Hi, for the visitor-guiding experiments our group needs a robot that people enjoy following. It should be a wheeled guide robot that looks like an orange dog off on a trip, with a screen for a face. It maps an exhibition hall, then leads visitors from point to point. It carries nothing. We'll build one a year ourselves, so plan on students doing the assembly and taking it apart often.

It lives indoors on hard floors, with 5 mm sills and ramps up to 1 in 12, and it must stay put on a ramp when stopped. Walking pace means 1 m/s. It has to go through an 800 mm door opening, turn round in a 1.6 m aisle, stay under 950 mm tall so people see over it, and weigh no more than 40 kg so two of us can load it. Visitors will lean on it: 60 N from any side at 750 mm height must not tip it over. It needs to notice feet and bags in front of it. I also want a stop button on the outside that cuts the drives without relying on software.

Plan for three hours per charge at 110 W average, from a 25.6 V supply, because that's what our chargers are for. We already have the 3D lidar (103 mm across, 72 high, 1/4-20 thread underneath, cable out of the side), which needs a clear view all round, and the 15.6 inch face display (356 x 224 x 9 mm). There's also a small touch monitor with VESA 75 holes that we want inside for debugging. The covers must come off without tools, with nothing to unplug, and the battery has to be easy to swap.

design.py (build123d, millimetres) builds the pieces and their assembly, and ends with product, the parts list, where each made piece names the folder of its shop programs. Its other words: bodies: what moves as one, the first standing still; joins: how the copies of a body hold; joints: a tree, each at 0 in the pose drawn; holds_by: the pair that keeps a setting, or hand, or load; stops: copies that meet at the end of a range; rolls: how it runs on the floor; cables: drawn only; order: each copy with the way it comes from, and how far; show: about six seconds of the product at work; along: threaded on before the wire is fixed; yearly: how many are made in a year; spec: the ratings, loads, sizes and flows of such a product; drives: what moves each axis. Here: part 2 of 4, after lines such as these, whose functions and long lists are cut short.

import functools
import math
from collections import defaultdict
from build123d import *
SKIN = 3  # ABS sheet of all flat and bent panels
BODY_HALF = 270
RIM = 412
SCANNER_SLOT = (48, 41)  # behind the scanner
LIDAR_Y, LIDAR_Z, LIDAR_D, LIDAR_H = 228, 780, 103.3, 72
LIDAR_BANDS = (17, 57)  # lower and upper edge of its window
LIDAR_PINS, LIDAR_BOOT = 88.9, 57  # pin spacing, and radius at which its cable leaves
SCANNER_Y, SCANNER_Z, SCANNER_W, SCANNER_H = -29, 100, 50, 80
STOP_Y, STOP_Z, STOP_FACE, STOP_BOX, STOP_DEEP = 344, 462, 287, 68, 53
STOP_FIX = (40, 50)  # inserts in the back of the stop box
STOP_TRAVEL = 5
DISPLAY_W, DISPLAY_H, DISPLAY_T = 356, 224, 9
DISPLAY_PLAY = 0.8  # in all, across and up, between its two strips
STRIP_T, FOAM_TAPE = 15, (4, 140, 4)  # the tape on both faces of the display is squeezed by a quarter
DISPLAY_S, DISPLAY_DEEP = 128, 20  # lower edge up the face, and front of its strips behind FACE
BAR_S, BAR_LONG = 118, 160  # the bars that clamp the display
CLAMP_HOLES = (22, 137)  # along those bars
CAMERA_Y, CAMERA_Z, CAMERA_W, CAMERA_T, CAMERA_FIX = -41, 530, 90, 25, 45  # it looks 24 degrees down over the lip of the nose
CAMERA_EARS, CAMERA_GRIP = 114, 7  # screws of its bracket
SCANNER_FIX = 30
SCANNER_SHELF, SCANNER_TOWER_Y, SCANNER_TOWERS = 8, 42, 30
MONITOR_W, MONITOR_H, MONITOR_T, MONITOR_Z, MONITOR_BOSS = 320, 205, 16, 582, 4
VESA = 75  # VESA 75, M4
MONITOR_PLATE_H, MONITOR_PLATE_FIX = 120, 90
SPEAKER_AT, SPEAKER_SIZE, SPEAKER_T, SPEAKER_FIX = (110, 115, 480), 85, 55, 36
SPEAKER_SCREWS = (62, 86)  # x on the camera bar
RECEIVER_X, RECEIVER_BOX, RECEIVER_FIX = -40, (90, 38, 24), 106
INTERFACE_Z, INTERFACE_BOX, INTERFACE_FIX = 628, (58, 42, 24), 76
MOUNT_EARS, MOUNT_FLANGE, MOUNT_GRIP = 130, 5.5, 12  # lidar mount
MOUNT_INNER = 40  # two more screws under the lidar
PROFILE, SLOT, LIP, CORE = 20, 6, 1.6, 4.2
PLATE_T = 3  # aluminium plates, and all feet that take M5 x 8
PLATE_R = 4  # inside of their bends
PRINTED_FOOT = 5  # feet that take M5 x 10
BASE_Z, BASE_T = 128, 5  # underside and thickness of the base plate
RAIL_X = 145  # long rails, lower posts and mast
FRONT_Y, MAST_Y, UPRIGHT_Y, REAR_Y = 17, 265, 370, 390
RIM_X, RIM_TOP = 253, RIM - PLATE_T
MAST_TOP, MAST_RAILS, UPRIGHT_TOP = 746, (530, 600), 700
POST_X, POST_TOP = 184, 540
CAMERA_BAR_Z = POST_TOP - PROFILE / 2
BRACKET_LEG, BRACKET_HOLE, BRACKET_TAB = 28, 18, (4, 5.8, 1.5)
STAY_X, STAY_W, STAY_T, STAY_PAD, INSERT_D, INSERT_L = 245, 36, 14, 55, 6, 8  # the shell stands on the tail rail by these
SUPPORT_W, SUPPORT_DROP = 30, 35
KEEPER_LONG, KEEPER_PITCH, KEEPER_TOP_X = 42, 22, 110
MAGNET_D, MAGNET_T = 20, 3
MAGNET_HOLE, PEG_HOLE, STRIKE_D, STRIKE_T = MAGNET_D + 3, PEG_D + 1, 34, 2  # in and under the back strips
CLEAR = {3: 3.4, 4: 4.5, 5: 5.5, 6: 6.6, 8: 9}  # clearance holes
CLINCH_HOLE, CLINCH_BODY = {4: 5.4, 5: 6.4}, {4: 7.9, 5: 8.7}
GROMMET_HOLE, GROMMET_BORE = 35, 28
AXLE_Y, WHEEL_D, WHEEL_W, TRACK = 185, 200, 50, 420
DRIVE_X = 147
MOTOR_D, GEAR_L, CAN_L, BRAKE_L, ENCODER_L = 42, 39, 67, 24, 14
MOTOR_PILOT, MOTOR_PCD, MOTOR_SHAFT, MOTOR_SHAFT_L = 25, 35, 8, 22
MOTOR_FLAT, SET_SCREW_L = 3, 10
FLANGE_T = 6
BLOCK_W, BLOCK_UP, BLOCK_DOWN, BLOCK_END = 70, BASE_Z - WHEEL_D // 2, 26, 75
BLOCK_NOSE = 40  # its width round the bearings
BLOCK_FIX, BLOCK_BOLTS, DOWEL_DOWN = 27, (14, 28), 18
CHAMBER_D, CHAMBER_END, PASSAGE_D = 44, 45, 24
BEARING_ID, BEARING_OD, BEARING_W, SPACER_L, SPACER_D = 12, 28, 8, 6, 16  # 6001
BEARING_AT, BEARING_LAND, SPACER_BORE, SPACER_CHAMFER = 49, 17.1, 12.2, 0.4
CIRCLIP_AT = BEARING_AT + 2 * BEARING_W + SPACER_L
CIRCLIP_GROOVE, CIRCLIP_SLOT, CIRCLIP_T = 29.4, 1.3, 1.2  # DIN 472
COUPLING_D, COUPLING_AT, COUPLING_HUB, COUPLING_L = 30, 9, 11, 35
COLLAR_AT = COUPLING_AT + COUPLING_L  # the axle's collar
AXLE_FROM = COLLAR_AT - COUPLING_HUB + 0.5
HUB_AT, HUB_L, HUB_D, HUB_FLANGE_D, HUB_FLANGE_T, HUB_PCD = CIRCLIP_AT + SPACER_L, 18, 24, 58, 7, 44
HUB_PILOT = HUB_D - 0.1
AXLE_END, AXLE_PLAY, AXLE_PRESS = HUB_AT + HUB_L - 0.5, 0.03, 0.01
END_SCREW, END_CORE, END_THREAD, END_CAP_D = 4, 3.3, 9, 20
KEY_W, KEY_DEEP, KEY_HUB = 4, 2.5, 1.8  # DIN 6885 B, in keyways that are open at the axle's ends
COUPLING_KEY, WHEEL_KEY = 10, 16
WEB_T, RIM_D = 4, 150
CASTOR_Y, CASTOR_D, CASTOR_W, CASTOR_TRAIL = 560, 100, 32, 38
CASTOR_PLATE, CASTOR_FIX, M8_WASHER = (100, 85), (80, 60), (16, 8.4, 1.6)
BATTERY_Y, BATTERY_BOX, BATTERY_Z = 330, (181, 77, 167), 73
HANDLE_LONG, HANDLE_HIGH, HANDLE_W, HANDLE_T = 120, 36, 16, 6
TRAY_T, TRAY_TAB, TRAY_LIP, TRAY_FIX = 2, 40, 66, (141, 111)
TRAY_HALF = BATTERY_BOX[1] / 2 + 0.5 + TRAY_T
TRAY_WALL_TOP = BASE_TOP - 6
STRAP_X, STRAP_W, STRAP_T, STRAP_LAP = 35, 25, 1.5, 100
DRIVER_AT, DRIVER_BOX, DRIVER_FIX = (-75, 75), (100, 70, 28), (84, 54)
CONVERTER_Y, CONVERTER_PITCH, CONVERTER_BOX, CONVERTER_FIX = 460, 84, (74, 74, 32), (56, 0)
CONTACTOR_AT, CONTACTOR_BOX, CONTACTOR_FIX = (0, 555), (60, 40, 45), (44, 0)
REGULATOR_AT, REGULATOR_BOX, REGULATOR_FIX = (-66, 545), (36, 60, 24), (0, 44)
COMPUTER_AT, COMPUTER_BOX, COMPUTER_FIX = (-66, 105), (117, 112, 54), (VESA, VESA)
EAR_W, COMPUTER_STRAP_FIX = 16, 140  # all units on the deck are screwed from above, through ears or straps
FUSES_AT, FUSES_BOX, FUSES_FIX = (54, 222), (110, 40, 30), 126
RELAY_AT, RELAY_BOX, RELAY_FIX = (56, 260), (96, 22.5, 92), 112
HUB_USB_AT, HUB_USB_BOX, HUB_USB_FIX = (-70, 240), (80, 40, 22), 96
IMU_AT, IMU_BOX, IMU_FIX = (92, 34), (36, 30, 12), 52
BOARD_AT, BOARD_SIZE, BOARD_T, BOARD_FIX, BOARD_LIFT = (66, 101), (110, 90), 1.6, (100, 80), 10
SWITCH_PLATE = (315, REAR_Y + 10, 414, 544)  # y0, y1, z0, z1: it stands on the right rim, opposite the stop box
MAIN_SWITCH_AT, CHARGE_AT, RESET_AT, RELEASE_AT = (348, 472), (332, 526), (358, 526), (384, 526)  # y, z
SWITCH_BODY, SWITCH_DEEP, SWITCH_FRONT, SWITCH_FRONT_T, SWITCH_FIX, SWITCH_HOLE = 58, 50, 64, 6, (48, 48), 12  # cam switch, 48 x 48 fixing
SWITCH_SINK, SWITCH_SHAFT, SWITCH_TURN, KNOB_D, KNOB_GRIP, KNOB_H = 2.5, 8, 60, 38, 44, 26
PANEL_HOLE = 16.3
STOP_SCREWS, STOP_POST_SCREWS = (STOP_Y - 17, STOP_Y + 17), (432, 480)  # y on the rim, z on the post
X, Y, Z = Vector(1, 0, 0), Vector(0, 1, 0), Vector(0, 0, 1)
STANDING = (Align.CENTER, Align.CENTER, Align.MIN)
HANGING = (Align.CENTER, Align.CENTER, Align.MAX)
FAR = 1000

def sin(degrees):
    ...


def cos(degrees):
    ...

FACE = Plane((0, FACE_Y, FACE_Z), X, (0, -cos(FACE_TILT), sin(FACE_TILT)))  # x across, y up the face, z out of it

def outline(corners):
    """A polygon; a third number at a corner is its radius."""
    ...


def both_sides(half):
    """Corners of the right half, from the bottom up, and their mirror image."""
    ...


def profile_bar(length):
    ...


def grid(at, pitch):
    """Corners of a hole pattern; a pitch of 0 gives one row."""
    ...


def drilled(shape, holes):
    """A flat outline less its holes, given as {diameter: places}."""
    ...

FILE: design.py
def make_monitor_plate():
    with BuildPart() as plate:
        with BuildSketch():
            RectangleRounded(2 * RAIL_X + PROFILE, MONITOR_PLATE_H, 5)
            with GridLocations(VESA, VESA, 2, 2):
                Circle(CLEAR[4] / 2, mode=Mode.SUBTRACT)
            with GridLocations(2 * RAIL_X, MONITOR_PLATE_FIX, 2, 2):
                Circle(CLEAR[5] / 2, mode=Mode.SUBTRACT)
            with GridLocations(RAIL_X + 2 * PROFILE, 0, 2, 1):
                RectangleRounded(4 * PROFILE, MONITOR_PLATE_FIX, 10, mode=Mode.SUBTRACT)
            RectangleRounded(VESA - PROFILE, MONITOR_PLATE_FIX, 10, mode=Mode.SUBTRACT)
        extrude(amount=PLATE_T)
    return plate.part


def make_switch_plate():
    y0, y1, z0, z1 = SWITCH_PLATE
    holes = {CLEAR[4]: grid(MAIN_SWITCH_AT, SWITCH_FIX), CLEAR[5]: [(REAR_Y, z) for z in STOP_POST_SCREWS], SWITCH_HOLE: [MAIN_SWITCH_AT], PANEL_HOLE: [CHARGE_AT, RESET_AT, RELEASE_AT]}
    with BuildPart() as plate:
        extrude(drilled(outline([(y0, z0, 5), (y1, z0, 5), (y1, z1, 5), (y0, z1, 5)]), holes), amount=PLATE_T)
    return plate.part


STOP_BACK, STOP_TOP, STOP_CABLE = STOP_FACE - STOP_DEEP, STOP_Z + STOP_BOX / 2, 14
STOP_SPAN = (STOP_Y - STOP_BOX / 2, REAR_Y + PROFILE / 2)


def make_stop_post():
    """Takes the blow on the stop button."""
    return profile_bar(STOP_TOP - RIM_TOP)


def make_stop_bracket():
    heel, toe = STOP_BACK - PLATE_T, RIM_X + PROFILE / 2
    section = [(heel, RIM_TOP, PLATE_R + PLATE_T), (toe, RIM_TOP), (toe, RIM), (STOP_BACK, RIM, PLATE_R), (STOP_BACK, STOP_TOP), (heel, STOP_TOP)]
    with BuildPart() as bracket:
        extrude(Plane.XZ.offset(-STOP_SPAN[1]) * outline(section), amount=STOP_SPAN[1] - STOP_SPAN[0])
        with Locations(*[(RIM_X, y, RIM) for y in STOP_SCREWS]):
            Cylinder(CLEAR[5] / 2, 3 * PLATE_T, mode=Mode.SUBTRACT)
        extrude(Plane.YZ.offset(heel) * stop_holes(), amount=PLATE_T, mode=Mode.SUBTRACT)
    return bracket.part


def stop_holes():
    with BuildSketch() as holes:
        with Locations((STOP_Y, STOP_Z)):
            Circle(STOP_CABLE / 2)
            with GridLocations(*STOP_FIX, 2, 2):
                Circle(CLEAR[4] / 2)
        with Locations(*[(REAR_Y, z) for z in STOP_POST_SCREWS]):
            Circle(CLEAR[5] / 2)
    return holes.sketch


def make_keeper():
    """Steel plate that a magnet of head or rucksack lands on."""
    with BuildPart() as keeper:
        with BuildSketch():
            with Locations((KEEPER_PITCH / 2, 0)):
                RectangleRounded(KEEPER_LONG, PROFILE, 3)
            Circle(CLEAR[5] / 2, mode=Mode.SUBTRACT)
        extrude(amount=PLATE_T)
    return keeper.part


def make_strike_disc():
    """Steel disc under a back strip that a magnet of the rucksack lands on."""
    with BuildPart() as disc:
        Cylinder(STRIKE_D / 2, STRIKE_T, align=STANDING)
    return disc.part


# ---------------------------------------------------------------- printed brackets
def make_shell_support():
    """Lies on the rim rail and hangs between it and the panel; x points outward."""
    half, reach = PROFILE / 2, BODY_HALF - SKIN - RIM_X
    section = [(-half, 0), (half + 0.3, 0), (half + 0.3, -SUPPORT_DROP + 3), (reach - 1.5, -SUPPORT_DROP), (reach, -SUPPORT_DROP), (reach, PLATE_T), (-half, PLATE_T)]
    with BuildPart() as support:
        extrude(Plane.XZ * outline(section), amount=SUPPORT_W / 2, both=True)
        Cylinder(CLEAR[5] / 2, 3 * PLATE_T, mode=Mode.SUBTRACT)
    return support.part


def make_shell_stay():
    """Stands the side panel's rear on the end of the tail rail."""
    half, reach = PROFILE / 2, BODY_HALF - SKIN - STAY_X
    section = [(-half, 0), (reach, 0), (reach, STAY_PAD), (reach - SKIN, STAY_PAD), (0, STAY_T, 10), (-half, STAY_T)]
    with BuildPart() as stay:
        extrude(Plane.XZ * outline(section), amount=STAY_W / 2, both=True)
        Cylinder(INSERT_D / 2, INSERT_L + 3, align=STANDING, mode=Mode.SUBTRACT)
    return stay.part


def make_display_strip():
    """Spaces the two bars at the display's edge, and takes its two corners; y runs along the bars."""
    half, edge, ledge = PROFILE / 2, (DISPLAY_W + DISPLAY_PLAY) / 2 - POST_X, DISPLAY_S - BAR_S
    top = ledge + DISPLAY_H + DISPLAY_PLAY
    with BuildPart() as strip:
        shape = outline([(-half, 0), (half, 0), (half, BAR_LONG), (edge + 3, BAR_LONG + half), (edge + 3, top + 3, 2), (-half, top + 3), (-half, top), (edge, top), (edge, ledge), (-half, ledge)])
        extrude(drilled(shape, {CLEAR[5]: [(0, along) for along in CLAMP_HOLES]}), amount=STRIP_T / 2, both=True)
    return strip.part


def make_lidar_mount():
    high, rail = LIDAR_Z - MAST_TOP, MAST_Y - LIDAR_Y
    ear = MOUNT_EARS / 2 + 11
    with BuildPart() as mount:
        Cylinder(LIDAR_D / 2, high, align=STANDING)
        chamfer(mount.edges().group_by(Axis.Z)[-1], 1)
        extrude(outline(both_sides([(LIDAR_D / 2 - 8, 0), (ear, rail - PROFILE / 2, 8), (ear, rail + PROFILE, 8)])), amount=MOUNT_FLANGE)
        with BuildSketch():  # hollow below, in front of the rail
            Circle(LIDAR_D / 2 - MOUNT_FLANGE)
            with Locations((0, rail - PROFILE / 2)):
                Rectangle(FAR, FAR, align=(Align.CENTER, Align.MIN), mode=Mode.SUBTRACT)
        extrude(amount=high - MOUNT_GRIP, mode=Mode.SUBTRACT)
        Cylinder(3.4, high, align=STANDING, mode=Mode.SUBTRACT)  # 1/4-20 screw
        with Locations(*[(x, rail, MOUNT_FLANGE) for x, _ in grid((0, 0), (MOUNT_EARS, 0))]):
            CounterBoreHole(CLEAR[5] / 2, 5.5, MOUNT_FLANGE - PLATE_T)
        with Locations(*[(x, rail, high) for x, _ in grid((0, 0), (MOUNT_INNER, 0))]):
            CounterBoreHole(CLEAR[5] / 2, 5.5, high - PRINTED_FOOT)
        with Locations((0, LIDAR_PINS / 2, high), (0, -LIDAR_PINS / 2, high)):
            Cone(1.85, 1.6, 3, align=STANDING)  # pins that clock the lidar
    return mount.part


CAMERA_STAND = FRONT_Y - PROFILE / 2 - CAMERA_Y - CAMERA_T


def make_camera_bracket():
    """z = 0 lies on the camera bar, y points up."""
    drop = CAMERA_Z - CAMERA_BAR_Z
    with BuildPart() as bracket:
        with BuildSketch():
            RectangleRounded(CAMERA_EARS + PROFILE, PROFILE, 3)
        extrude(amount=PRINTED_FOOT)
        with BuildSketch():
            with Locations((0, drop)):
                RectangleRounded(CAMERA_FIX + PROFILE, PROFILE - 2, 3)
        extrude(amount=CAMERA_STAND)
        with GridLocations(CAMERA_EARS, 0, 2, 1):
            Cylinder(CLEAR[5] / 2, FAR, mode=Mode.SUBTRACT)
        with Locations(*grid((0, drop), (CAMERA_FIX, 0))):
            Cylinder(CLEAR[3] / 2, FAR, mode=Mode.SUBTRACT)
            Cylinder(3.5, CAMERA_STAND - CAMERA_GRIP, align=STANDING, mode=Mode.SUBTRACT)
    return bracket.part


def make_scanner_bracket():
    """A shelf through the front panel, on two towers under the base plate."""
    wide, under = SCANNER_SLOT[0] - 4, SCANNER_Z - SCANNER_SHELF
    front, rear = SCANNER_Y - wide / 2, SCANNER_TOWER_Y + 10
    rib = [(SCANNER_Y + SCANNER_W / 2 + 2, SCANNER_Z), (rear, SCANNER_Z), (rear, BASE_Z), (FRONT_Y + PROFILE / 2, BASE_Z), (SCANNER_Y + SCANNER_W / 2 + 2, SCANNER_Z + 10)]
    with BuildPart() as bracket:
        extrude(Plane.XY.offset(under) * outline(both_sides([(wide / 2, front, 3), (wide / 2, rear)])), amount=SCANNER_SHELF)
        for x, _ in grid((0, 0), (SCANNER_TOWERS, 0)):
            extrude(Plane.YZ.offset(x) * outline(rib), amount=(wide - SCANNER_TOWERS) / 2, both=True)
        with Locations(*grid((0, SCANNER_TOWER_Y), (SCANNER_TOWERS, 0))):
            Cylinder(CLEAR[5] / 2, FAR, mode=Mode.SUBTRACT)
        with Locations(*grid((0, SCANNER_Y), (SCANNER_FIX, SCANNER_FIX))):
            Cylinder(CLEAR[3] / 2, FAR, mode=Mode.SUBTRACT)
    return bracket.part


SPEAKER = Plane(SPEAKER_AT, FACE.y_dir, X)  # the speaker's back


def make_speaker_bracket():
    x, y, z = SPEAKER_AT
    back, thick = FRONT_Y + PROFILE / 2, PRINTED_FOOT
    arm = [(back, POST_TOP - PROFILE), (y - 30, z - 30, 8), (y + 30, z - 30, 8), (y + 30, z + 30, 8), (back + 2 * PROFILE, POST_TOP, 8), (back, POST_TOP)]
    with BuildPart() as bracket:
        extrude(Plane.YZ.offset(x) * outline(arm), amount=-thick)
        foot = [(x - thick, back), (SPEAKER_SCREWS[0] - 10, back), (SPEAKER_SCREWS[0] - 10, back + thick), (x - 3 * thick, back + thick), (x - thick, back + 3 * thick)]
        extrude(Plane.XY.offset(POST_TOP) * outline(foot), amount=-PROFILE)
        with Locations(*[(at, back, CAMERA_BAR_Z) for at in SPEAKER_SCREWS]):
            Cylinder(CLEAR[5] / 2, 3 * thick, rotation=(90, 0, 0), mode=Mode.SUBTRACT)
        with Locations(SPEAKER):
            with GridLocations(SPEAKER_FIX, 0, 2, 1):
                Cylinder(CLEAR[4] / 2, 3 * thick, mode=Mode.SUBTRACT)
    return bracket.part


# ---------------------------------------------------------------- drive: z runs outward along the axle, y is up.
FLANGE_SCREWS = [(side * BLOCK_FIX, 0) for side in (1, -1)]
FLANGE_DOWELS = [(side * BLOCK_FIX, -DOWEL_DOWN) for side in (1, -1)]
MOTOR_SCREWS = grid((0, 0), (MOTOR_PCD * cos(45), MOTOR_PCD * cos(45)))
WHEEL_SCREWS = [(HUB_PCD / 2 * cos(turn), HUB_PCD / 2 * sin(turn)) for turn in (60, 180, 300)]
BLOCK_THREAD, FLANGE_THREAD, DOWEL_D, DOWEL_L, DOWEL_DEEP = 13, 12, 4, 12, 7
DOWEL_SEAT, DOWEL_SLIP, PILOT_BORE = DOWEL_D - 0.02, DOWEL_D + 0.03, MOTOR_PILOT + 0.1


def flange_outline():
    return outline(both_sides([(BLOCK_W / 2, -BLOCK_DOWN, 3), (BLOCK_W / 2, BLOCK_UP - 1, 3)]))


def make_motor_flange():
    holes = {PILOT_BORE: [(0, 0)], CLEAR[4]: MOTOR_SCREWS, CLEAR[5]: FLANGE_SCREWS, DOWEL_SLIP: FLANGE_DOWELS}
    with BuildPart() as flange:
        extrude(drilled(flange_outline(), holes), amount=FLANGE_T)
        chamfer(flange.edges().filter_by(GeomType.CIRCLE).group_by(Axis.Z)[0].sort_by(SortBy.LENGTH)[-1], 0.3)
    return flange.part


def make_bearing_block():
    with BuildPart() as block:
        with Locations((0, -BLOCK_DOWN, FLANGE_T)):
            Box(BLOCK_W, BLOCK_UP + BLOCK_DOWN, BLOCK_END - FLANGE_T, align=(Align.CENTER, Align.MIN, Align.MIN))
        with Locations(*[(x, 0, BEARING_AT) for x, _ in grid((0, 0), (BLOCK_W + BLOCK_NOSE, 0))]):
            Box(BLOCK_W, FAR, FAR, align=STANDING, mode=Mode.SUBTRACT)
        seat, groove = BEARING_OD / 2, CIRCLIP_GROOVE / 2
        bore = [(0, FLANGE_T), (CHAMBER_D / 2 + 0.5, FLANGE_T), (CHAMBER_D / 2, FLANGE_T + 0.5), (CHAMBER_D / 2, CHAMBER_END), (PASSAGE_D / 2, CHAMBER_END), (PASSAGE_D / 2, BEARING_AT), (seat, BEARING_AT),
                (seat, CIRCLIP_AT), (groove, CIRCLIP_AT), (groove, CIRCLIP_AT + CIRCLIP_SLOT), (seat, CIRCLIP_AT + CIRCLIP_SLOT), (seat, BLOCK_END - 0.5), (seat + 0.5, BLOCK_END), (0, BLOCK_END)]
        revolve(Plane.XZ * outline(bore), Axis.Z, mode=Mode.SUBTRACT)
        with Locations(*[(x, y, FLANGE_T) for x, y in FLANGE_SCREWS]):
            Cylinder(5 / 2, FLANGE_THREAD, align=STANDING, mode=Mode.SUBTRACT)
            Cylinder(4.2 / 2, FLANGE_THREAD + 3, align=STANDING, mode=Mode.SUBTRACT)
        with Locations(*[(x, y, FLANGE_T) for x, y in FLANGE_DOWELS]):
            Cylinder(DOWEL_SEAT / 2, DOWEL_DEEP, align=STANDING, mode=Mode.SUBTRACT)
            Cylinder(3.8 / 2, DOWEL_DEEP + 1, align=STANDING, mode=Mode.SUBTRACT)
        with Locations(*[Location((side * BLOCK_FIX, BLOCK_UP, z), (90, 0, 0)) for side in (1, -1) for z in BLOCK_BOLTS]):
            Cylinder(6 / 2, BLOCK_THREAD, align=STANDING, mode=Mode.SUBTRACT)
            Cylinder(5 / 2, BLOCK_THREAD + 3, align=STANDING, mode=Mode.SUBTRACT)
    return block.part


def axle_profile():
    """(radius, z) from the coupling end to the wheel end."""
    seat, slip, collar = (BEARING_ID + AXLE_PRESS) / 2, (BEARING_ID - AXLE_PLAY) / 2, SPACER_D / 2
    return [(slip - 0.5, AXLE_FROM), (slip, AXLE_FROM + 0.5), (slip, COLLAR_AT), (collar, COLLAR_AT), (collar, BEARING_AT), (seat, BEARING_AT),
            (seat, CIRCLIP_AT + 1), (slip, CIRCLIP_AT + 2), (slip, AXLE_END - 0.5), (slip - 0.5, AXLE_END)]


def make_axle():
    with BuildPart() as axle:
        revolve(Plane.XZ * outline([(0, AXLE_FROM), *axle_profile(), (0, AXLE_END)]), Axis.Z)
        with Locations((0, 0, AXLE_END)):
            Cylinder(END_SCREW / 2, END_THREAD, align=HANGING, mode=Mode.SUBTRACT)
            Cylinder(END_CORE / 2, END_THREAD + 2, align=HANGING, mode=Mode.SUBTRACT)
        with BuildSketch(Plane.YZ.offset(BEARING_ID / 2 - KEY_DEEP)):
            for end, long in ((AXLE_FROM, COUPLING_KEY), (AXLE_END, WHEEL_KEY)):
                with Locations((0, end)):
                    SlotCenterToCenter(2 * long, KEY_W, 90)
        extrude(amount=SPACER_D, mode=Mode.SUBTRACT)
    return axle.part


def make_end_cap():
    """Clamps hub, spacers and bearings against the axle's collar."""
    with BuildPart() as cap:
        Cylinder(END_CAP_D / 2, PLATE_T, align=STANDING)
        Hole(CLEAR[END_SCREW] / 2)
    return cap.part


def make_spacer():
    with BuildPart() as spacer:
        Cylinder(SPACER_D / 2, SPACER_L, align=STANDING)
        Hole(SPACER_BORE / 2)
        chamfer(spacer.edges().filter_by(GeomType.CIRCLE).group_by(SortBy.RADIUS)[0], SPACER_CHAMFER)
    return spacer.part


def make_wheel_hub():
    with BuildPart() as hub:
        Cylinder(HUB_FLANGE_D / 2, HUB_FLANGE_T, align=STANDING)
        Cylinder(HUB_PILOT / 2, HUB_L, align=STANDING)
        Hole(BEARING_ID / 2)
        chamfer(hub.edges().group_by(Axis.Z)[0] + hub.edges().group_by(Axis.Z)[-1], 0.5)
        Box(BEARING_ID / 2 + KEY_HUB, KEY_W, FAR, align=(Align.MIN, Align.CENTER, Align.CENTER), mode=Mode.SUBTRACT)
        with Locations(*WHEEL_SCREWS):
            Hole(5 / 2)
    return hub.part


def make_clamp_disc():
    with BuildPart() as disc:
        with BuildSketch():
            Circle(HUB_FLANGE_D / 2 + 2)
            Circle(HUB_D / 2 + 0.25, mode=Mode.SUBTRACT)
            with Locations(*WHEEL_SCREWS):
                Circle(CLEAR[5] / 2, mode=Mode.SUBTRACT)
        extrude(amount=PLATE_T)
    return disc.part


def make_control_board():
    with BuildPart() as board:
        with BuildSketch():
            RectangleRounded(*BOARD_SIZE, 3)
            with GridLocations(*BOARD_FIX, 2, 2):
                Circle(3.2 / 2, mode=Mode.SUBTRACT)
        extrude(amount=BOARD_T)
    return board.part


# ---------------------------------------------------------------- standard parts
PITCH = {3: 0.5, 4: 0.7, 5: 0.8, 6: 1, 6.35: 1.27, 16: 1}
SOCKET_HEADS = {3: (5.5, 2.5), 4: (7, 3), 5: (8.5, 4), 6: (10, 5), 6.35: (9.5, 4.76), 8: (13, 6)}  # head, key
BUTTON_HEADS = {3: (5.7, 1.65, 2), 4: (7.6, 2.2, 2.5), 5: (9.5, 2.75, 3)}  # head, height, key


def screw(d, length, button=False):
    """ISO 4762, or ISO 7380 with a button head."""
    if button:
        head, high, key = BUTTON_HEADS[d]
        top = [(head / 2, 0.15 * high), (0.42 * head, 0.55 * high), (0.22 * head, high)]
    else:
        (head, key), high = SOCKET_HEADS[d], d
        top = [(head / 2, 0.9 * high), (0.45 * head, high)]
    section = [(0, -length), (0.38 * d, -length), (d / 2, 0.12 * d - length), (d / 2, 0), (head / 2, 0), *top, (0, high)]
    with BuildPart() as part:
        revolve(Plane.XZ * outline(section), Axis.Z)
        with BuildSketch(Plane.XY.offset(high)):
            RegularPolygon(key / 2, 6, major_radius=False)
        extrude(amount=-0.55 * high, mode=Mode.SUBTRACT)
    return part.part


def ring(outside, bore, high, start=0):
    with BuildPart() as part:
        with BuildSketch(Plane.XY.offset(start)):
            Circle(outside / 2)
            Circle(bore / 2, mode=Mode.SUBTRACT)
        extrude(amount=high)
    return part.part


def hexagon(flats, bore, high, turn=0):
    with BuildPart() as part:
        with BuildSketch():
            RegularPolygon(flats / 2, 6, major_radius=False, rotation=turn)
            Circle(bore / 2, mode=Mode.SUBTRACT)
        extrude(amount=high)
    return part.part


def make_set_screw():
    with BuildPart() as part:
        Cylinder(4 / 2, SET_SCREW_L, align=HANGING)
        chamfer(part.edges().group_by(Axis.Z)[0], 0.45)
        with BuildSketch():
            RegularPolygon(1, 6, major_radius=False)
        extrude(amount=-2.3, mode=Mode.SUBTRACT)
    return part.part


def make_hand_screw():
    """M5 x 8, with a head for the fingers."""
    with BuildPart() as part:
        Cylinder(5 / 2, 8, align=HANGING)
        chamfer(part.edges().group_by(Axis.Z)[0], 0.6)
        Cylinder(10 / 2, 4, align=STANDING)
        with Locations((0, 0, 4)):
            Cylinder(16 / 2, 6, align=STANDING)
    return part.part


def make_lock_nut():
    with BuildPart() as nut:
        add(hexagon(13, 8, 6.8))
        add(ring(12.2, 8, 2.4, 6.8))
    return nut.part


def clinch_nut(d):
    with BuildPart() as nut:
        add(ring(CLINCH_BODY[d], d, 2))
        add(ring(CLINCH_HOLE[d], d, 0.9, -0.9))
    return nut.part


def make_hammer_nut():
    long, wide, thick, neck = 10, 5.8, 3.1, 1.3
    with BuildPart() as nut:
        revolve(Plane.XZ * outline([(0, -thick), (long / 2 - 1, -thick), (long / 2, 1 - thick), (long / 2, 0), (0, 0)]), Axis.Z)
        Box(wide, 2 * long, 2 * thick, mode=Mode.INTERSECT)
        with BuildSketch() as plan:
            Rectangle(wide, wide)
            fillet([v for v in plan.vertices() if v.X * v.Y > 0], 0.49 * wide)  # two corners are round, so that it turns one way
        extrude(amount=neck)
        Hole(5 / 2)
    return nut.part


def make_corner_bracket():
    """Legs along x and z, two gussets, and a tab under each toe that finds the slot."""
    leg, toe = BRACKET_LEG, BRACKET_LEG - BRACKET_TAB[0] / 2
    with BuildPart() as bracket:
        extrude(Plane.XZ * outline([(0, 0), (leg, 0), (leg, 4), (4, leg), (0, leg)]), amount=PROFILE / 2 - 0.5, both=True)
        with Locations((PLATE_T, 0, PLATE_T)):
            Box(leg, PROFILE - 5, leg, align=(Align.MIN, Align.CENTER, Align.MIN), mode=Mode.SUBTRACT)
        with Locations((BRACKET_HOLE, 0, 0), Location((0, 0, BRACKET_HOLE), (0, 90, 0))):
            Cylinder(CLEAR[5] / 2, 3 * PLATE_T, mode=Mode.SUBTRACT)
        with Locations((toe, 0, 0), Location((0, 0, toe), (0, 90, 0))):
            Box(*BRACKET_TAB, align=HANGING)
    return bracket.part


def grommet(panel):
    lip, bore, hole = GROMMET_HOLE / 2 + 3.5, GROMMET_BORE / 2, GROMMET_HOLE / 2
    section = [(bore, -2.2, 1), (hole, -2.2), (hole + 1.2, 0), (hole, 0), (hole, panel), (lip, panel), (lip, panel + 2.2, 1), (bore, panel + 2.2, 1)]
    with BuildPart() as part:
        revolve(Plane.XZ * outline(section), Axis.Z)
    return part.part


HOLDER_EYE = (-21, 0, 13)


def make_cable_holder():
    """A nylon loop beside its screw; the cables run along y."""
    with BuildPart() as holder:
        with Locations((-5, 0, 0)):
            Box(26, 12, PLATE_T, align=STANDING)
        with Locations(Location(HOLDER_EYE, (90, 0, 0))):
            Cylinder(HOLDER_EYE[2], 12)
            Cylinder(HOLDER_EYE[2] - 2, 12, mode=Mode.SUBTRACT)
        Cylinder(CLEAR[5] / 2, 3 * PLATE_T, mode=Mode.SUBTRACT)
    return holder.part


def make_magnet():
    with BuildPart() as magnet:
        Cylinder(MAGNET_D / 2, MAGNET_T, align=STANDING)
    return magnet.part


def make_foam_tape():
    with BuildPart() as tape:
        Box(*FOAM_TAPE, align=STANDING)
    return tape.part


def make_dowel():
    with BuildPart() as dowel:
        Cylinder(DOWEL_D / 2, DOWEL_L, align=STANDING)
        chamfer(dowel.edges().filter_by(GeomType.CIRCLE), 0.4)
    return dowel.part


def parallel_key(long):
    with BuildPart() as key:
        Box(long, KEY_W, KEY_W, align=STANDING)
        chamfer(key.edges(), 0.2)
    return key.part


def make_circlip():
    outer = CIRCLIP_GROOVE / 2
    with BuildPart() as clip:
        with BuildSketch():
            Circle(outer)
            with Locations((0, -0.6)):
                Circle(outer - 2.3, mode=Mode.SUBTRACT)
            with Locations(*grid((0, 3.4 - outer), (9.4, 0))):  # lugs for the pliers
                Circle(2.3)
                Circle(1, mode=Mode.SUBTRACT)
            Rectangle(5.4, 2 * outer, align=(Align.CENTER, Align.MAX), mode=Mode.SUBTRACT)
        extrude(amount=CIRCLIP_T)
    return clip.part


# ---------------------------------------------------------------- bought drive parts
LEADS_AT = (-GEAR_L - CAN_L + 7, -GEAR_L - CAN_L - BRAKE_L / 2, -GEAR_L - CAN_L - BRAKE_L - ENCODER_L / 2)  # motor, brake, encoder
LEAD_R = MOTOR_D / 2 + 3


def motor_stage(d, start, long, lead_at):
    """One can of the gear motor, with the plug of its lead on the -x side."""
    with BuildPart() as can:
        with Locations((0, 0, start)):
            Cylinder(d / 2, long, align=HANGING)
        chamfer(can.edges().filter_by(GeomType.CIRCLE), 0.6)
        with Locations((-LEAD_R, 0, lead_at)):
            Box(8, 12, 8, align=(Align.MIN, Align.CENTER, Align.CENTER))
    return can.part


def make_gearbox():
    with BuildPart() as box:
        Cylinder(MOTOR_D / 2, GEAR_L, align=HANGING)
        chamfer(box.edges().filter_by(GeomType.CIRCLE), 0.4)
        Cylinder(MOTOR_PILOT / 2, 2.5, align=STANDING)
        with Locations(*MOTOR_SCREWS):
            Cylinder(4 / 2, 8, align=HANGING, mode=Mode.SUBTRACT)
        Cylinder(MOTOR_SHAFT / 2 + 0.05, 20, mode=Mode.SUBTRACT)
    return box.part


def make_motor():
    return motor_stage(MOTOR_D, -GEAR_L, CAN_L, LEADS_AT[0])


def make_brake():
    return motor_stage(MOTOR_D, -GEAR_L - CAN_L, BRAKE_L, LEADS_AT[1])


def make_encoder():
    return motor_stage(MOTOR_D - 4, -GEAR_L - CAN_L - BRAKE_L, ENCODER_L, LEADS_AT[2])


def make_motor_shaft():
    with BuildPart() as shaft:
        with Locations((0, 0, MOTOR_SHAFT_L)):
            Cylinder(MOTOR_SHAFT / 2, MOTOR_SHAFT_L + 10, align=HANGING)
        chamfer(shaft.edges().group_by(Axis.Z)[-1], 0.4)
        with Locations((MOTOR_FLAT + MOTOR_SHAFT / 2, 0, MOTOR_SHAFT_L)):
            Box(MOTOR_SHAFT, MOTOR_SHAFT, 16, align=HANGING, mode=Mode.SUBTRACT)  # the flat
    return shaft.part


JAW_AT, JAW_L, JAW_BORE, JAW_BEVEL, SPIDER_BORE = COUPLING_AT + COUPLING_HUB, COUPLING_L - 2 * COUPLING_HUB, 17, 2, 10.5
SET_SCREW_AT = COUPLING_AT + COUPLING_HUB / 2


def jaws(first):
    """Two jaws of 50 degrees, opposite each other."""
    with BuildSketch() as pair:
        for turn in (first, first + 180):
            Polygon((0, 0), *[(COUPLING_D * cos(turn + way), COUPLING_D * sin(turn + way)) for way in (-25, 25)], align=None)
        Circle(COUPLING_D / 2, mode=Mode.INTERSECT)
        Circle(JAW_BORE / 2, mode=Mode.SUBTRACT)
    return pair.sketch


def pointed_jaws(first, root, way):
    """A hub's two jaws from this height on; their tips are bevelled, so that they find the spider unseen."""
    with BuildPart() as pair:
        extrude(Plane.XY.offset(root) * jaws(first), amount=way * (JAW_L - 1))
        chamfer(pair.edges().group_by(Axis.Z)[-1 if way > 0 else 0].filter_by(GeomType.LINE), JAW_BEVEL)
    return pair.part


def make_coupling_motor_hub():
    with BuildPart() as hub:
        add(ring(COUPLING_D, MOTOR_SHAFT, COUPLING_HUB, COUPLING_AT))
        with Locations((MOTOR_FLAT, 0, COUPLING_AT)):  # the bore's flat carries the torque
            Box(MOTOR_SHAFT / 2, MOTOR_SHAFT, COUPLING_HUB, align=(Align.MIN, Align.CENTER, Align.MIN))
        add(pointed_jaws(0, JAW_AT, 1))
        with Locations(Location((0, 0, SET_SCREW_AT), (0, 90, 0))):
            Cylinder(4 / 2, COUPLING_D, align=STANDING, mode=Mode.SUBTRACT)
    return hub.part


def make_coupling_axle_hub():
    with BuildPart() as hub:
        add(ring(COUPLING_D, BEARING_ID, COUPLING_HUB, JAW_AT + JAW_L))
        add(pointed_jaws(90, JAW_AT + JAW_L, -1))
        Box(BEARING_ID / 2 + KEY_HUB, KEY_W, FAR, align=(Align.MIN, Align.CENTER, Align.CENTER), mode=Mode.SUBTRACT)
    return hub.part


def make_coupling_spider():
    with BuildPart() as spider:
        add(ring(COUPLING_D, SPIDER_BORE, JAW_L, JAW_AT))
        for first in (0, 90):
            extrude(jaws(first), amount=FAR, mode=Mode.SUBTRACT)
    return spider.part


TYRE_AT, WEB_AT = TRACK / 2 - DRIVE_X, HUB_AT + HUB_FLANGE_T


def make_tyre():
    inner, outer, half = RIM_D / 2, WHEEL_D / 2, WHEEL_W / 2
    with BuildPart() as tyre:
        section = [(inner, -half + 2), (inner + 6, -half), (outer, -half, 12), (outer, half, 12), (inner + 6, half), (inner, half - 2)]
        revolve(Plane.XZ * outline([(r, TYRE_AT + z, *radius) for r, z, *radius in section]), Axis.Z)
        for z in (-7, 7):  # grooves in the tread
            add(ring(WHEEL_D + 2, WHEEL_D - 4, 2.5, TYRE_AT + z - 1.25), mode=Mode.SUBTRACT)
    return tyre.part


def make_wheel_rim():
    outer, start, end = RIM_D / 2, TYRE_AT - WHEEL_W / 2 + 2, WEB_AT + WEB_T
    with BuildPart() as rim:
        revolve(Plane.XZ * outline([(HUB_D / 2, WEB_AT), (outer - 5, WEB_AT, 4), (outer - 5, start), (outer, start), (outer, end, 1.5), (HUB_D / 2, end)]), Axis.Z)
        with Locations(*WHEEL_SCREWS):
            Cylinder(CLEAR[5] / 2, FAR, mode=Mode.SUBTRACT)
        with PolarLocations(RIM_D / 3, 6):
            Cylinder(12, FAR, mode=Mode.SUBTRACT)
    return rim.part


CASTOR_CROWN, CASTOR_AXLE_Z, CASTOR_GAP, CASTOR_SHEET, CASTOR_RACE, CASTOR_PIN = -13, CASTOR_D / 2 - BASE_Z, 44, 2.5, 64, 10


def make_castor_plate():
    with BuildPart() as plate:
        with BuildSketch():
            RectangleRounded(*CASTOR_PLATE, 7.5)
            with GridLocations(*CASTOR_FIX, 2, 2):
                Circle(CLEAR[8] / 2, mode=Mode.SUBTRACT)
        extrude(amount=-PLATE_T)
        under = CASTOR_CROWN - CASTOR_SHEET - 0.2
        race = [(0, -PLATE_T), (23, -PLATE_T), (29, -7.8), (6, -7.8), (6, under), (9, under), (6, under - 3), (0, under - 3)]  # upper ball race and king pin
        revolve(Plane.XZ * outline(race), Axis.Z)
    return plate.part


def make_castor_fork():
    """The wheel trails at +y."""
    half = CASTOR_GAP / 2
    section = both_sides([(half, CASTOR_CROWN - CASTOR_SHEET, 3.5), (half, -BASE_Z), (half + CASTOR_SHEET, -BASE_Z), (half + CASTOR_SHEET, CASTOR_CROWN, 6)])
    side = [(-CASTOR_RACE / 2, CASTOR_CROWN), (-CASTOR_RACE / 2, CASTOR_CROWN - 10), (CASTOR_TRAIL - 2, CASTOR_AXLE_Z - 16, 12), (CASTOR_TRAIL + 16, CASTOR_AXLE_Z - 8, 10), (CASTOR_RACE / 2, CASTOR_CROWN)]
    with BuildPart() as fork:
        extrude(Plane.XZ * outline(section), amount=CASTOR_D, both=True)
        extrude(Plane.YZ * outline(side), amount=CASTOR_D, both=True, mode=Mode.INTERSECT)
        with Locations((0, 0, CASTOR_CROWN)):
            Cone(CASTOR_RACE / 2, 29, 5, align=STANDING)  # lower ball race
            Cylinder(6.1, 30, mode=Mode.SUBTRACT)
        with Locations(Location((0, CASTOR_TRAIL, CASTOR_AXLE_Z), (0, 90, 0))):
            Cylinder(CASTOR_PIN / 2, CASTOR_GAP + 20)
        for way in (1, -1):  # bolt head and nut
            with BuildSketch(Plane((way * (half + CASTOR_SHEET), CASTOR_TRAIL, CASTOR_AXLE_Z), Y, X * way)):
                RegularPolygon(8, 6, major_radius=False)
            extrude(amount=6.5)
    return fork.part


def make_castor_wheel():
    outer, half, hub = CASTOR_D / 2, CASTOR_W / 2, CASTOR_GAP / 2 - 0.2
    side = [(CASTOR_PIN / 2 + 0.1, hub), (11, hub), (11, 6), (33, 6), (33, half - 1), (38, half), (outer, half, 5)]
    with BuildPart() as wheel:
        revolve(Plane.XZ * outline(side + [(r, -z, *radius) for r, z, *radius in reversed(side)]), Axis.Z)
    return wheel.part


# ---------------------------------------------------------------- bought electrical units
TAP_DEEP, PLUG_H = 8, 8


def with_sockets(case, high, plugs):
    """Keyed sockets on the lid of a case."""
    with BuildPart() as unit:
        add(case)
        for x, y in plugs:
            with Locations((x, y, high)):
                Box(9, 10, PLUG_H, align=STANDING)
                with Locations((0, 5.5, 0)):
                    Box(3, 1, PLUG_H, align=STANDING)  # key
    return unit.part


def unit_case(box, fix, d, plugs=(), corner=4):
    """A case with tapped holes underneath."""
    with BuildPart() as case:
        with BuildSketch():
            RectangleRounded(*box[:2], corner)
        extrude(amount=box[2])
        chamfer(case.edges().group_by(Axis.Z)[-1], 1)
        with Locations(*grid((0, 0), fix)):
            Cylinder(d / 2, TAP_DEEP, align=STANDING, mode=Mode.SUBTRACT)
    return with_sockets(case.part, box[2], plugs)

def eared_case(box, fix, d, plugs=()):
    """A case with an ear for a screw at each end."""
    with BuildPart() as case:
        with BuildSketch():
            RectangleRounded(*box[:2], 5)
        extrude(amount=box[2])
        fillet(case.edges().group_by(Axis.Z)[-1], 2)
        with BuildSketch():
            RectangleRounded(fix + EAR_W, EAR_W, 3)
            with GridLocations(fix, 0, 2, 1):
                Circle(CLEAR[d] / 2, mode=Mode.SUBTRACT)
        extrude(amount=PLATE_T)
    return with_sockets(case.part, box[2], plugs)


def finned(case, box, count):
    with BuildPart() as part:
        add(case)
        with Locations((0, 0, box[2])):
            with GridLocations((box[0] - 12) / count, 0, count, 1):
                Box(3, box[1] - 36, 12, mode=Mode.SUBTRACT)
    return part.part


BATTERY_PLUGS = {"out": (-78, 22), "charge": (-78, -22)}
DRIVER_PLUGS = {"supply": (-35, 26), "right": (0, 26), "left": (35, 26), "signal": (35, -26)}
CONVERTER_PLUGS = {"in": (11, -28), "out": (-11, -28)}
CONTACTOR_PLUGS = {"in": (20, 0), "out": (-20, 0), "coil": (0, 9), "feedback": (0, -9)}
REGULATOR_PLUGS = {"in": (0, 21), "out": (0, -22)}
RELAY_PLUGS = {"reset": (-36, 0), "board": (-12, 0), "feedback": (12, 0), "stop": (36, 0)}
FUSE_PLUGS = {"in": (-45, 9), "contactor": (-10, -12), "5 V": (-25, -12), "19 V": (5, -12), "12 V": (20, -12), "board": (45, 9)}
USB_PLUGS = {"computer": (30, 0), "board": (15, 0), "speaker": (0, 0), "receiver": (-15, 0), "supply": (-30, 0)}
COMPUTER_PORTS = {"supply": (-48, 12), "face": (-32, 38), "camera": (-16, 12), "monitor": (0, 38), "hub": (16, 12), "lidar": (32, 38), "scanner": (48, 12)}  # x, z on its rear


def make_battery():
    long, wide, high = BATTERY_BOX
    outer, inner, top = HANDLE_LONG / 2, HANDLE_LONG / 2 - HANDLE_T, high + HANDLE_HIGH
    handle = [(outer, high), (outer, top, 16), (-outer, top, 16), (-outer, high), (-inner, high), (-inner, top - HANDLE_T, 10), (inner, top - HANDLE_T, 10), (inner, high)]
    with BuildPart() as battery:
        Box(long, wide, high, align=STANDING)
        fillet(battery.edges().filter_by(Axis.X), 2 * TRAY_T)
        with Locations(*[(x, y, high) for x, y in BATTERY_PLUGS.values()]):
            Box(16, 11, PLUG_H, align=STANDING)
        with Locations(*[(-x, y, high) for x, y in BATTERY_PLUGS.values()]):
            Box(19, 5, 6, align=STANDING)  # blade fuses
        extrude(Plane.XZ * outline(handle), amount=HANDLE_W / 2, both=True)
    return battery.part


def make_battery_strap():
    def loop(out):
        radius = 2 * TRAY_T + out
        return outline(both_sides([(TRAY_HALF + out, BATTERY_Z - TRAY_T - out, radius), (TRAY_HALF + out, TRAY_WALL_TOP), (BATTERY_BOX[1] / 2 + out, BATTERY_Z + BATTERY_BOX[2] + out, radius)]))

    lap_from = BATTERY_Z + BATTERY_BOX[2] - (STRAP_LAP - BATTERY_BOX[1]) / 2
    with BuildPart() as strap:
        extrude(Plane.YZ * loop(2 * STRAP_T), amount=STRAP_W / 2, both=True)
        split(bisect_by=Plane.XY.offset(lap_from))  # its ends lap over the battery's top
        extrude(Plane.YZ * loop(STRAP_T), amount=STRAP_W / 2, both=True)
        extrude(Plane.YZ * loop(0), amount=STRAP_W / 2, both=True, mode=Mode.SUBTRACT)
    return strap.part


def make_motor_driver():
    return finned(unit_case(DRIVER_BOX, DRIVER_FIX, 4, DRIVER_PLUGS.values()), DRIVER_BOX, 11)


def make_converter():
    return finned(unit_case(CONVERTER_BOX, CONVERTER_FIX, 4, CONVERTER_PLUGS.values()), CONVERTER_BOX, 8)


def make_contactor():
    return unit_case(CONTACTOR_BOX, CONTACTOR_FIX, 4, CONTACTOR_PLUGS.values(), 12)


def make_shunt_regulator():
    return finned(unit_case(REGULATOR_BOX, REGULATOR_FIX, 4, REGULATOR_PLUGS.values()), REGULATOR_BOX, 4)


def make_safety_relay():
    return eared_case(RELAY_BOX, RELAY_FIX, 4, RELAY_PLUGS.values())


def make_fuse_block():
    with BuildPart() as block:
        add(eared_case(FUSES_BOX, FUSES_FIX, 4, FUSE_PLUGS.values()))
        with Locations((0, 8, FUSES_BOX[2])):
            with GridLocations(12, 0, 6, 1):
                Box(5, 19, 6, align=STANDING)  # blade fuses
    return block.part


def make_usb_hub():
    return eared_case(HUB_USB_BOX, HUB_USB_FIX, 4, USB_PLUGS.values())


def make_inertial_sensor():
    return eared_case(IMU_BOX, IMU_FIX, 4, [(0, 0)])


def make_computer():
    wide, deep, high = COMPUTER_BOX
    with BuildPart() as computer:
        add(unit_case(COMPUTER_BOX, COMPUTER_FIX, 4, corner=5))
        with Locations(*[(x, deep / 2, z) for x, z in COMPUTER_PORTS.values()]):
            Box(11, 2 * PLUG_H, 8)
        with Locations((0, 0, high / 2)):
            with GridLocations(wide, 8, 2, 10):
                Box(4, 3, high - 20, mode=Mode.SUBTRACT)  # air slots
    return computer.part


PANEL_DEEP = 34


def panel_unit(head, body):
    """What goes through a 16 mm hole from above and is held by a nut: its head, its barrel and the tabs below."""
    with BuildPart() as unit:
        Cylinder(head / 2, 2, align=STANDING)
        Cylinder(16 / 2, 15, align=HANGING)
        Cylinder(body / 2, PANEL_DEEP - 6, align=HANGING)
        Box(14, 5, PANEL_DEEP, align=HANGING)
    return unit.part


SWITCH_TERMINALS = {"in": (-1, -1), "out": (1, 1)}  # quarters of its back
STOP_PIN_R, STOP_PIN_D = 14, 3


def make_main_switch():
    """The contact block behind the plate."""
    with BuildPart() as switch:
        with BuildSketch(Plane.XY.offset(-PLATE_T)):
            RectangleRounded(SWITCH_BODY, SWITCH_BODY, 4)
        extrude(amount=-SWITCH_DEEP)
        with Locations((0, 0, -PLATE_T)):
            Cylinder(SWITCH_SHAFT / 2 + 0.1, 14, align=HANGING, mode=Mode.SUBTRACT)
            with GridLocations(*SWITCH_FIX, 2, 2):
                Cylinder(4 / 2, TAP_DEEP, align=HANGING, mode=Mode.SUBTRACT)
        with Locations(*[(x * SWITCH_BODY / 4, y * SWITCH_BODY / 4, -PLATE_T - SWITCH_DEEP) for x, y in SWITCH_TERMINALS.values()]):
            Box(22, 12, 2, align=HANGING)  # two shrouded terminals each
    return switch.part


def make_switch_front():
    with BuildPart() as front:
        with BuildSketch():
            RectangleRounded(SWITCH_FRONT, SWITCH_FRONT, 3)
        extrude(amount=SWITCH_FRONT_T)
        fillet(front.edges().group_by(Axis.Z)[-1], 1)
        Hole(SWITCH_SHAFT / 2 + 0.1)
        with Locations((0, 0, SWITCH_FRONT_T)):
            with GridLocations(*SWITCH_FIX, 2, 2):
                CounterBoreHole(CLEAR[4] / 2, 4.1, SWITCH_SINK)
            with PolarLocations(KNOB_GRIP / 2 + 3, 2, 90, -SWITCH_TURN, endpoint=True):
                Box(3, 1, 0.8, mode=Mode.SUBTRACT)  # off and on
        with BuildSketch(Plane.XY.offset(SWITCH_FRONT_T)):  # the knob's pin runs in this groove
            SlotArc(CenterArc((0, 0), STOP_PIN_R, 90, -SWITCH_TURN, mode=Mode.PRIVATE), STOP_PIN_D + 0.1)
        extrude(amount=-SWITCH_SINK, mode=Mode.SUBTRACT)
    return front.part


def make_switch_knob():
    with BuildPart() as knob:
        with BuildSketch(Plane.XY.offset(SWITCH_FRONT_T + 4)):
            SlotOverall(KNOB_GRIP, 10, rotation=90)
        extrude(amount=KNOB_H - 4, taper=3)
        fillet(knob.edges().group_by(Axis.Z)[-1], 1)
        with Locations((0, 0, SWITCH_FRONT_T)):
            Cylinder(KNOB_D / 2, 4, align=STANDING)
            Cylinder(SWITCH_SHAFT / 2, 20, align=HANGING)
            with Locations((0, STOP_PIN_R)):
                Cylinder(STOP_PIN_D / 2, 2, align=HANGING)
    return knob.part


def make_push_button():
    with BuildPart() as button:
        add(panel_unit(18, 14))
        Cylinder(6, 4, align=STANDING)
    return button.part


def make_charge_socket():
    with BuildPart() as socket:
        add(panel_unit(19, 14))
        add(ring(16, 13.2, 9))
        with PolarLocations(3.8, 3):
            Cylinder(1, 8, align=STANDING)
    return socket.part


def make_stop_base():
    with BuildPart() as base:
        with BuildSketch():
            RectangleRounded(STOP_BOX, STOP_BOX, 5)
        extrude(amount=STOP_DEEP - 18)
        with GridLocations(*STOP_FIX, 2, 2):
            Cylinder(4 / 2, TAP_DEEP, align=STANDING, mode=Mode.SUBTRACT)
        Cylinder(STOP_CABLE / 2 - 2, PLUG_H, align=HANGING)  # cable gland
    return base.part


def make_stop_lid():
    with BuildPart() as lid:
        with BuildSketch(Plane.XY.offset(STOP_DEEP)):
            RectangleRounded(STOP_BOX, STOP_BOX, 5)
        extrude(amount=-18)
        fillet(lid.edges().group_by(Axis.Z)[-1], 2)
        add(ring(54, 30, 1.5, STOP_DEEP))  # legend ring
        with Locations((0, 0, STOP_DEEP)):
            with GridLocations(STOP_BOX - 13, STOP_BOX - 13, 2, 2):
                Cylinder(3, 4, mode=Mode.SUBTRACT)  # sunk lid screws
    return lid.part


def make_stop_collar():
    return ring(29.5, 18.2, 16, STOP_DEEP)


def make_stop_head():
    stem = STOP_DEEP + STOP_TRAVEL
    top = STOP_DEEP + 16 + STOP_TRAVEL + 19
    with BuildPart() as head:
        revolve(Plane.XZ * outline([(0, stem), (9, stem), (9, top - 19), (19, top - 19, 1.5), (19, top, 8), (0, top)]), Axis.Z)
    return head.part


def make_lidar_base():
    with BuildPart() as base:
        Cylinder(LIDAR_D / 2, LIDAR_BANDS[0], align=STANDING)
        chamfer(base.edges().group_by(Axis.Z)[0], 1)
        Cylinder(6.35 / 2, 9, align=STANDING, mode=Mode.SUBTRACT)  # 1/4-20
        with GridLocations(0, LIDAR_PINS, 1, 2):
            Cylinder(2, 5.5, align=STANDING, mode=Mode.SUBTRACT)
        with BuildSketch(Plane.XY.offset(2)):  # angled cable boot
            with Locations((LIDAR_BOOT - 4, 0)):
                SlotCenterToCenter(8, 9)
        extrude(amount=LIDAR_BANDS[0] - 4)
    return base.part


def make_lidar_window():
    with BuildPart() as window:
        with Locations((0, 0, LIDAR_BANDS[0])):
            Cylinder(LIDAR_D / 2 - 0.7, LIDAR_BANDS[1] - LIDAR_BANDS[0], align=STANDING)
    return window.part


def make_lidar_cap():
    with BuildPart() as cap:
        revolve(Plane.XZ * outline([(0, LIDAR_BANDS[1]), (LIDAR_D / 2, LIDAR_BANDS[1]), (LIDAR_D / 2, LIDAR_H - 2, 3), (0, LIDAR_H)]), Axis.Z)
    return cap.part


SCANNER_LEAD_Z = 16


def make_scanner():
    with BuildPart() as scanner:
        add(unit_case((SCANNER_W, SCANNER_W, SCANNER_H / 2), (SCANNER_FIX, SCANNER_FIX), 3, corner=8))
        with Locations((0, 0, SCANNER_H / 2)):
            Cone(SCANNER_W / 2 - 6, SCANNER_W / 2 - 3, SCANNER_H / 2 - 8, align=STANDING)  # window
        with BuildSketch(Plane.XY.offset(SCANNER_H)):
            RectangleRounded(SCANNER_W, SCANNER_W, 12)
        extrude(amount=-8)
        fillet(scanner.edges().group_by(Axis.Z)[-1], 2)
        with Locations((0, SCANNER_W / 2, SCANNER_LEAD_Z)):
            Box(10, 2 * PLUG_H, 10)
    return scanner.part


CAMERA_PLUG = 6


def make_camera():
    """z = 0 is its back."""
    with BuildPart() as camera:
        with BuildSketch():
            SlotOverall(CAMERA_W, CAMERA_T)
        extrude(amount=CAMERA_T - 1)
        fillet(camera.edges().group_by(Axis.Z)[0], 2)
        with GridLocations(CAMERA_FIX, 0, 2, 1):
            Cylinder(3 / 2, 4.5, align=STANDING, mode=Mode.SUBTRACT)
        with Locations((0, CAMERA_T / 2, CAMERA_T / 2)):
            with GridLocations(20, 0, 3, 1):
                Box(14, 2, 3, mode=Mode.SUBTRACT)  # air slots
        with Locations((-CAMERA_W / 2, 0, CAMERA_PLUG)):
            Box(2 * CAMERA_PLUG, 10, 6)  # USB-C plug
    return camera.part


def make_camera_glass():
    with BuildPart() as glass:
        with BuildSketch(Plane.XY.offset(CAMERA_T - 1)):
            SlotOverall(CAMERA_W - 4, CAMERA_T - 4)
        extrude(amount=1)
        with Locations(*[(x, 0, CAMERA_T) for x in (-32, -11, 18, 33)]):
            Cylinder(4.5, 1, mode=Mode.SUBTRACT)  # lenses and projector
    return glass.part


DISPLAY_PLUG = (-100, -50)


def make_face_display():
    """z = 0 is its glass."""
    with BuildPart() as display:
        with BuildSketch():
            RectangleRounded(DISPLAY_W, DISPLAY_H, 3)
        extrude(amount=-DISPLAY_T)
        with Locations((*DISPLAY_PLUG, -DISPLAY_T)):
            Box(12, 7, PLUG_H, align=HANGING)
    return display.part


MONITOR_PLUG = (-127, -92)


def make_monitor():
    """z = 0 lies on its plate, y points down."""
    with BuildPart() as monitor:
        with BuildSketch(Plane.XY.offset(MONITOR_BOSS)):
            RectangleRounded(MONITOR_W, MONITOR_H, 5)
        extrude(amount=MONITOR_T)
        with Locations((0, 0, MONITOR_BOSS + MONITOR_T)):
            Box(MONITOR_W - 24, MONITOR_H - 36, 2, mode=Mode.SUBTRACT)
        with Locations((0, -MONITOR_H / 2, MONITOR_BOSS)):
            Box(MONITOR_W, 4, MONITOR_T + 18, align=STANDING)  # hood
        Box(VESA + 25, VESA + 25, MONITOR_BOSS, align=STANDING)
        with GridLocations(VESA, VESA, 2, 2):
            Cylinder(4 / 2, TAP_DEEP, align=STANDING, mode=Mode.SUBTRACT)
        with Locations((MONITOR_PLUG[0], -MONITOR_PLUG[1], MONITOR_BOSS)):
            Box(12, 7, PLUG_H, align=HANGING)
    return monitor.part


SPEAKER_PLUG = (SPEAKER_SIZE / 4, -SPEAKER_SIZE / 2, SPEAKER_T / 2)


def make_speaker():
    with BuildPart() as speaker:
        with BuildSketch():
            RectangleRounded(SPEAKER_SIZE, SPEAKER_SIZE, 20)
        extrude(amount=SPEAKER_T)
        fillet(speaker.edges().group_by(Axis.Z)[-1], 8)
        with GridLocations(SPEAKER_FIX, 0, 2, 1):
            Cylinder(4 / 2, TAP_DEEP, align=STANDING, mode=Mode.SUBTRACT)
        with Locations(SPEAKER_PLUG):
            Box(8, 2 * PLUG_H, 8)
    return speaker.part


def make_receiver():
    with BuildPart() as receiver:
        add(eared_case(RECEIVER_BOX, RECEIVER_FIX, 5))
        with Locations((0, 0, RECEIVER_BOX[2])):
            Box(10, 6, PLUG_H, align=STANDING)
    return receiver.part


INTERFACE_PLUGS = {"lidar": (1, 13), "data": (-1, 13), "supply": (-1, -13)}  # end, and place across
INTERFACE_PLUG_Z = 15


def make_lidar_interface():
    with BuildPart() as box:
        add(eared_case(INTERFACE_BOX, INTERFACE_FIX, 5))
        with Locations(*[(end * INTERFACE_BOX[0] / 2, across, INTERFACE_PLUG_Z) for end, across in INTERFACE_PLUGS.values()]):
            Box(2 * PLUG_H, 10, 10)
    return box.part


# ---------------------------------------------------------------- where every copy stands, in the order of assembly
PLACES, ORDER, JOINS, BODIES = defaultdict(list), [], [], defaultdict(list)
SIDES = {"left": 1, "right": -1}
HALF = PROFILE / 2
FLIP = Rot(180, 0, 0)


def frame(origin, z=Z, x=None):
    """A place with its z and x along these directions."""
    return Plane(origin, x or (Y if abs(z.X) > 0.9 else X), z).location


def axis_of(place, direction=Z):
    return (place * Pos(direction)).position - place.position


def numbers(vector):
    return [round(value, 4) + 0.0 for value in vector]


def stand(piece, place):
    """One more copy of a piece; gives the copy's name."""
    PLACES[piece].append(place)
    return f"{piece}-{len(PLACES[piece])}"


def step(steps, copies, way=Z, travel=80):
    steps.append({"put": copies, "from": numbers(way.normalized()), "travel": travel})
    return copies


def put(steps, piece, places, way=None, travel=80):
    """Copies that come from `way`, or each along its own z."""
    copies, by_way = [stand(piece, place) for place in places], defaultdict(list)
    for copy, place in zip(copies, places):
        by_way[tuple(numbers(way or axis_of(place)))].append(copy)
    for direction, together in by_way.items():
        step(steps, together, Vector(direction), travel)
    return copies


def put_unit(steps, pieces, place, way=Z, travel=80):
    """The parts of one bought unit."""
    return step(steps, [stand(piece, place) for piece in pieces], way, travel)


def put_group(steps, name, built, way=Z, travel=80):
    steps.append({"group": name, "steps": built})
    step(steps, ["@" + name], way, travel)


def join(kind, copies, other):
    JOINS.extend([copy, other, kind] for copy in copies)


def hammer_nuts(seats, steps=ORDER):
    """A seat lies on a profile's face, with x along the slot. The nut drops in and turns a quarter."""
    for seat in seats:
        put(steps, "Hammer nut", [seat * Pos(0, 0, -LIP)], travel=8)
        steps[-1]["turn"] = {"at": numbers(seat.position), "axis": numbers(axis_of(seat)), "angle": 90}


def slot_screws(seats, piece="Frame screw", grip=PLATE_T, travel=30):
    put(ORDER, piece, [seat * Pos(0, 0, grip) for seat in seats], travel=travel)


def screw_on(piece, place, seats, way=None, screws="Frame screw", grip=PLATE_T, travel=40):
    """Nuts into the slots, the piece over them, and its screws."""
    hammer_nuts(seats)
    copies = put(ORDER, piece, [place], way, travel)
    slot_screws(seats, screws, grip)
    return copies


def bracket_seats(at, first, second):
    return [frame(Vector(at) + first * BRACKET_HOLE, second, first), frame(Vector(at) + second * BRACKET_HOLE, first, second)]


def corner(at, first, second):
    """A bracket in the corner at this point, with its legs along two directions."""
    screw_on("Corner bracket", frame(at, second, first), bracket_seats(at, first, second), first + second)


def ledge(at, first, second):
    """A bracket that is screwed on by its second leg, before its bar comes; gives the seat of the first."""
    free, fast = bracket_seats(at, first, second)
    screw_on("Corner bracket", frame(at, second, first), [fast], first)
    return free


def lay(piece, place, seats, way=Z, travel=40, aside=None):
    """A bar, with its nuts in it, onto the ledges whose tabs locate it; under another bar it first comes in from aside."""
    built = []
    bar, = put(built, piece, [place])
    hammer_nuts(seats, built)
    put_group(ORDER, bar.lower(), built, way, travel)
    if aside:
        ORDER[-1] = {"put": ORDER[-1]["put"], "path": [numbers(way * travel), numbers(aside)]}
    slot_screws(seats)


def cable_holder(at, face, toward):
    """On the face of an upright, with its loop toward this side of the screw."""
    screw_on("Cable holder", frame(at, face, -toward), [frame(at, face, Z)])


def in_line(place, pitch):
    """Two seats on the slot that runs along a place's x."""
    return [place * Pos(x, 0) for x, _ in grid((0, 0), (pitch, 0))]


def from_below(points, z):
    return [frame((x, y, z), -Z) for x, y in points]


def from_above(points, z):
    return [Pos(x, y, z) for x, y in points]
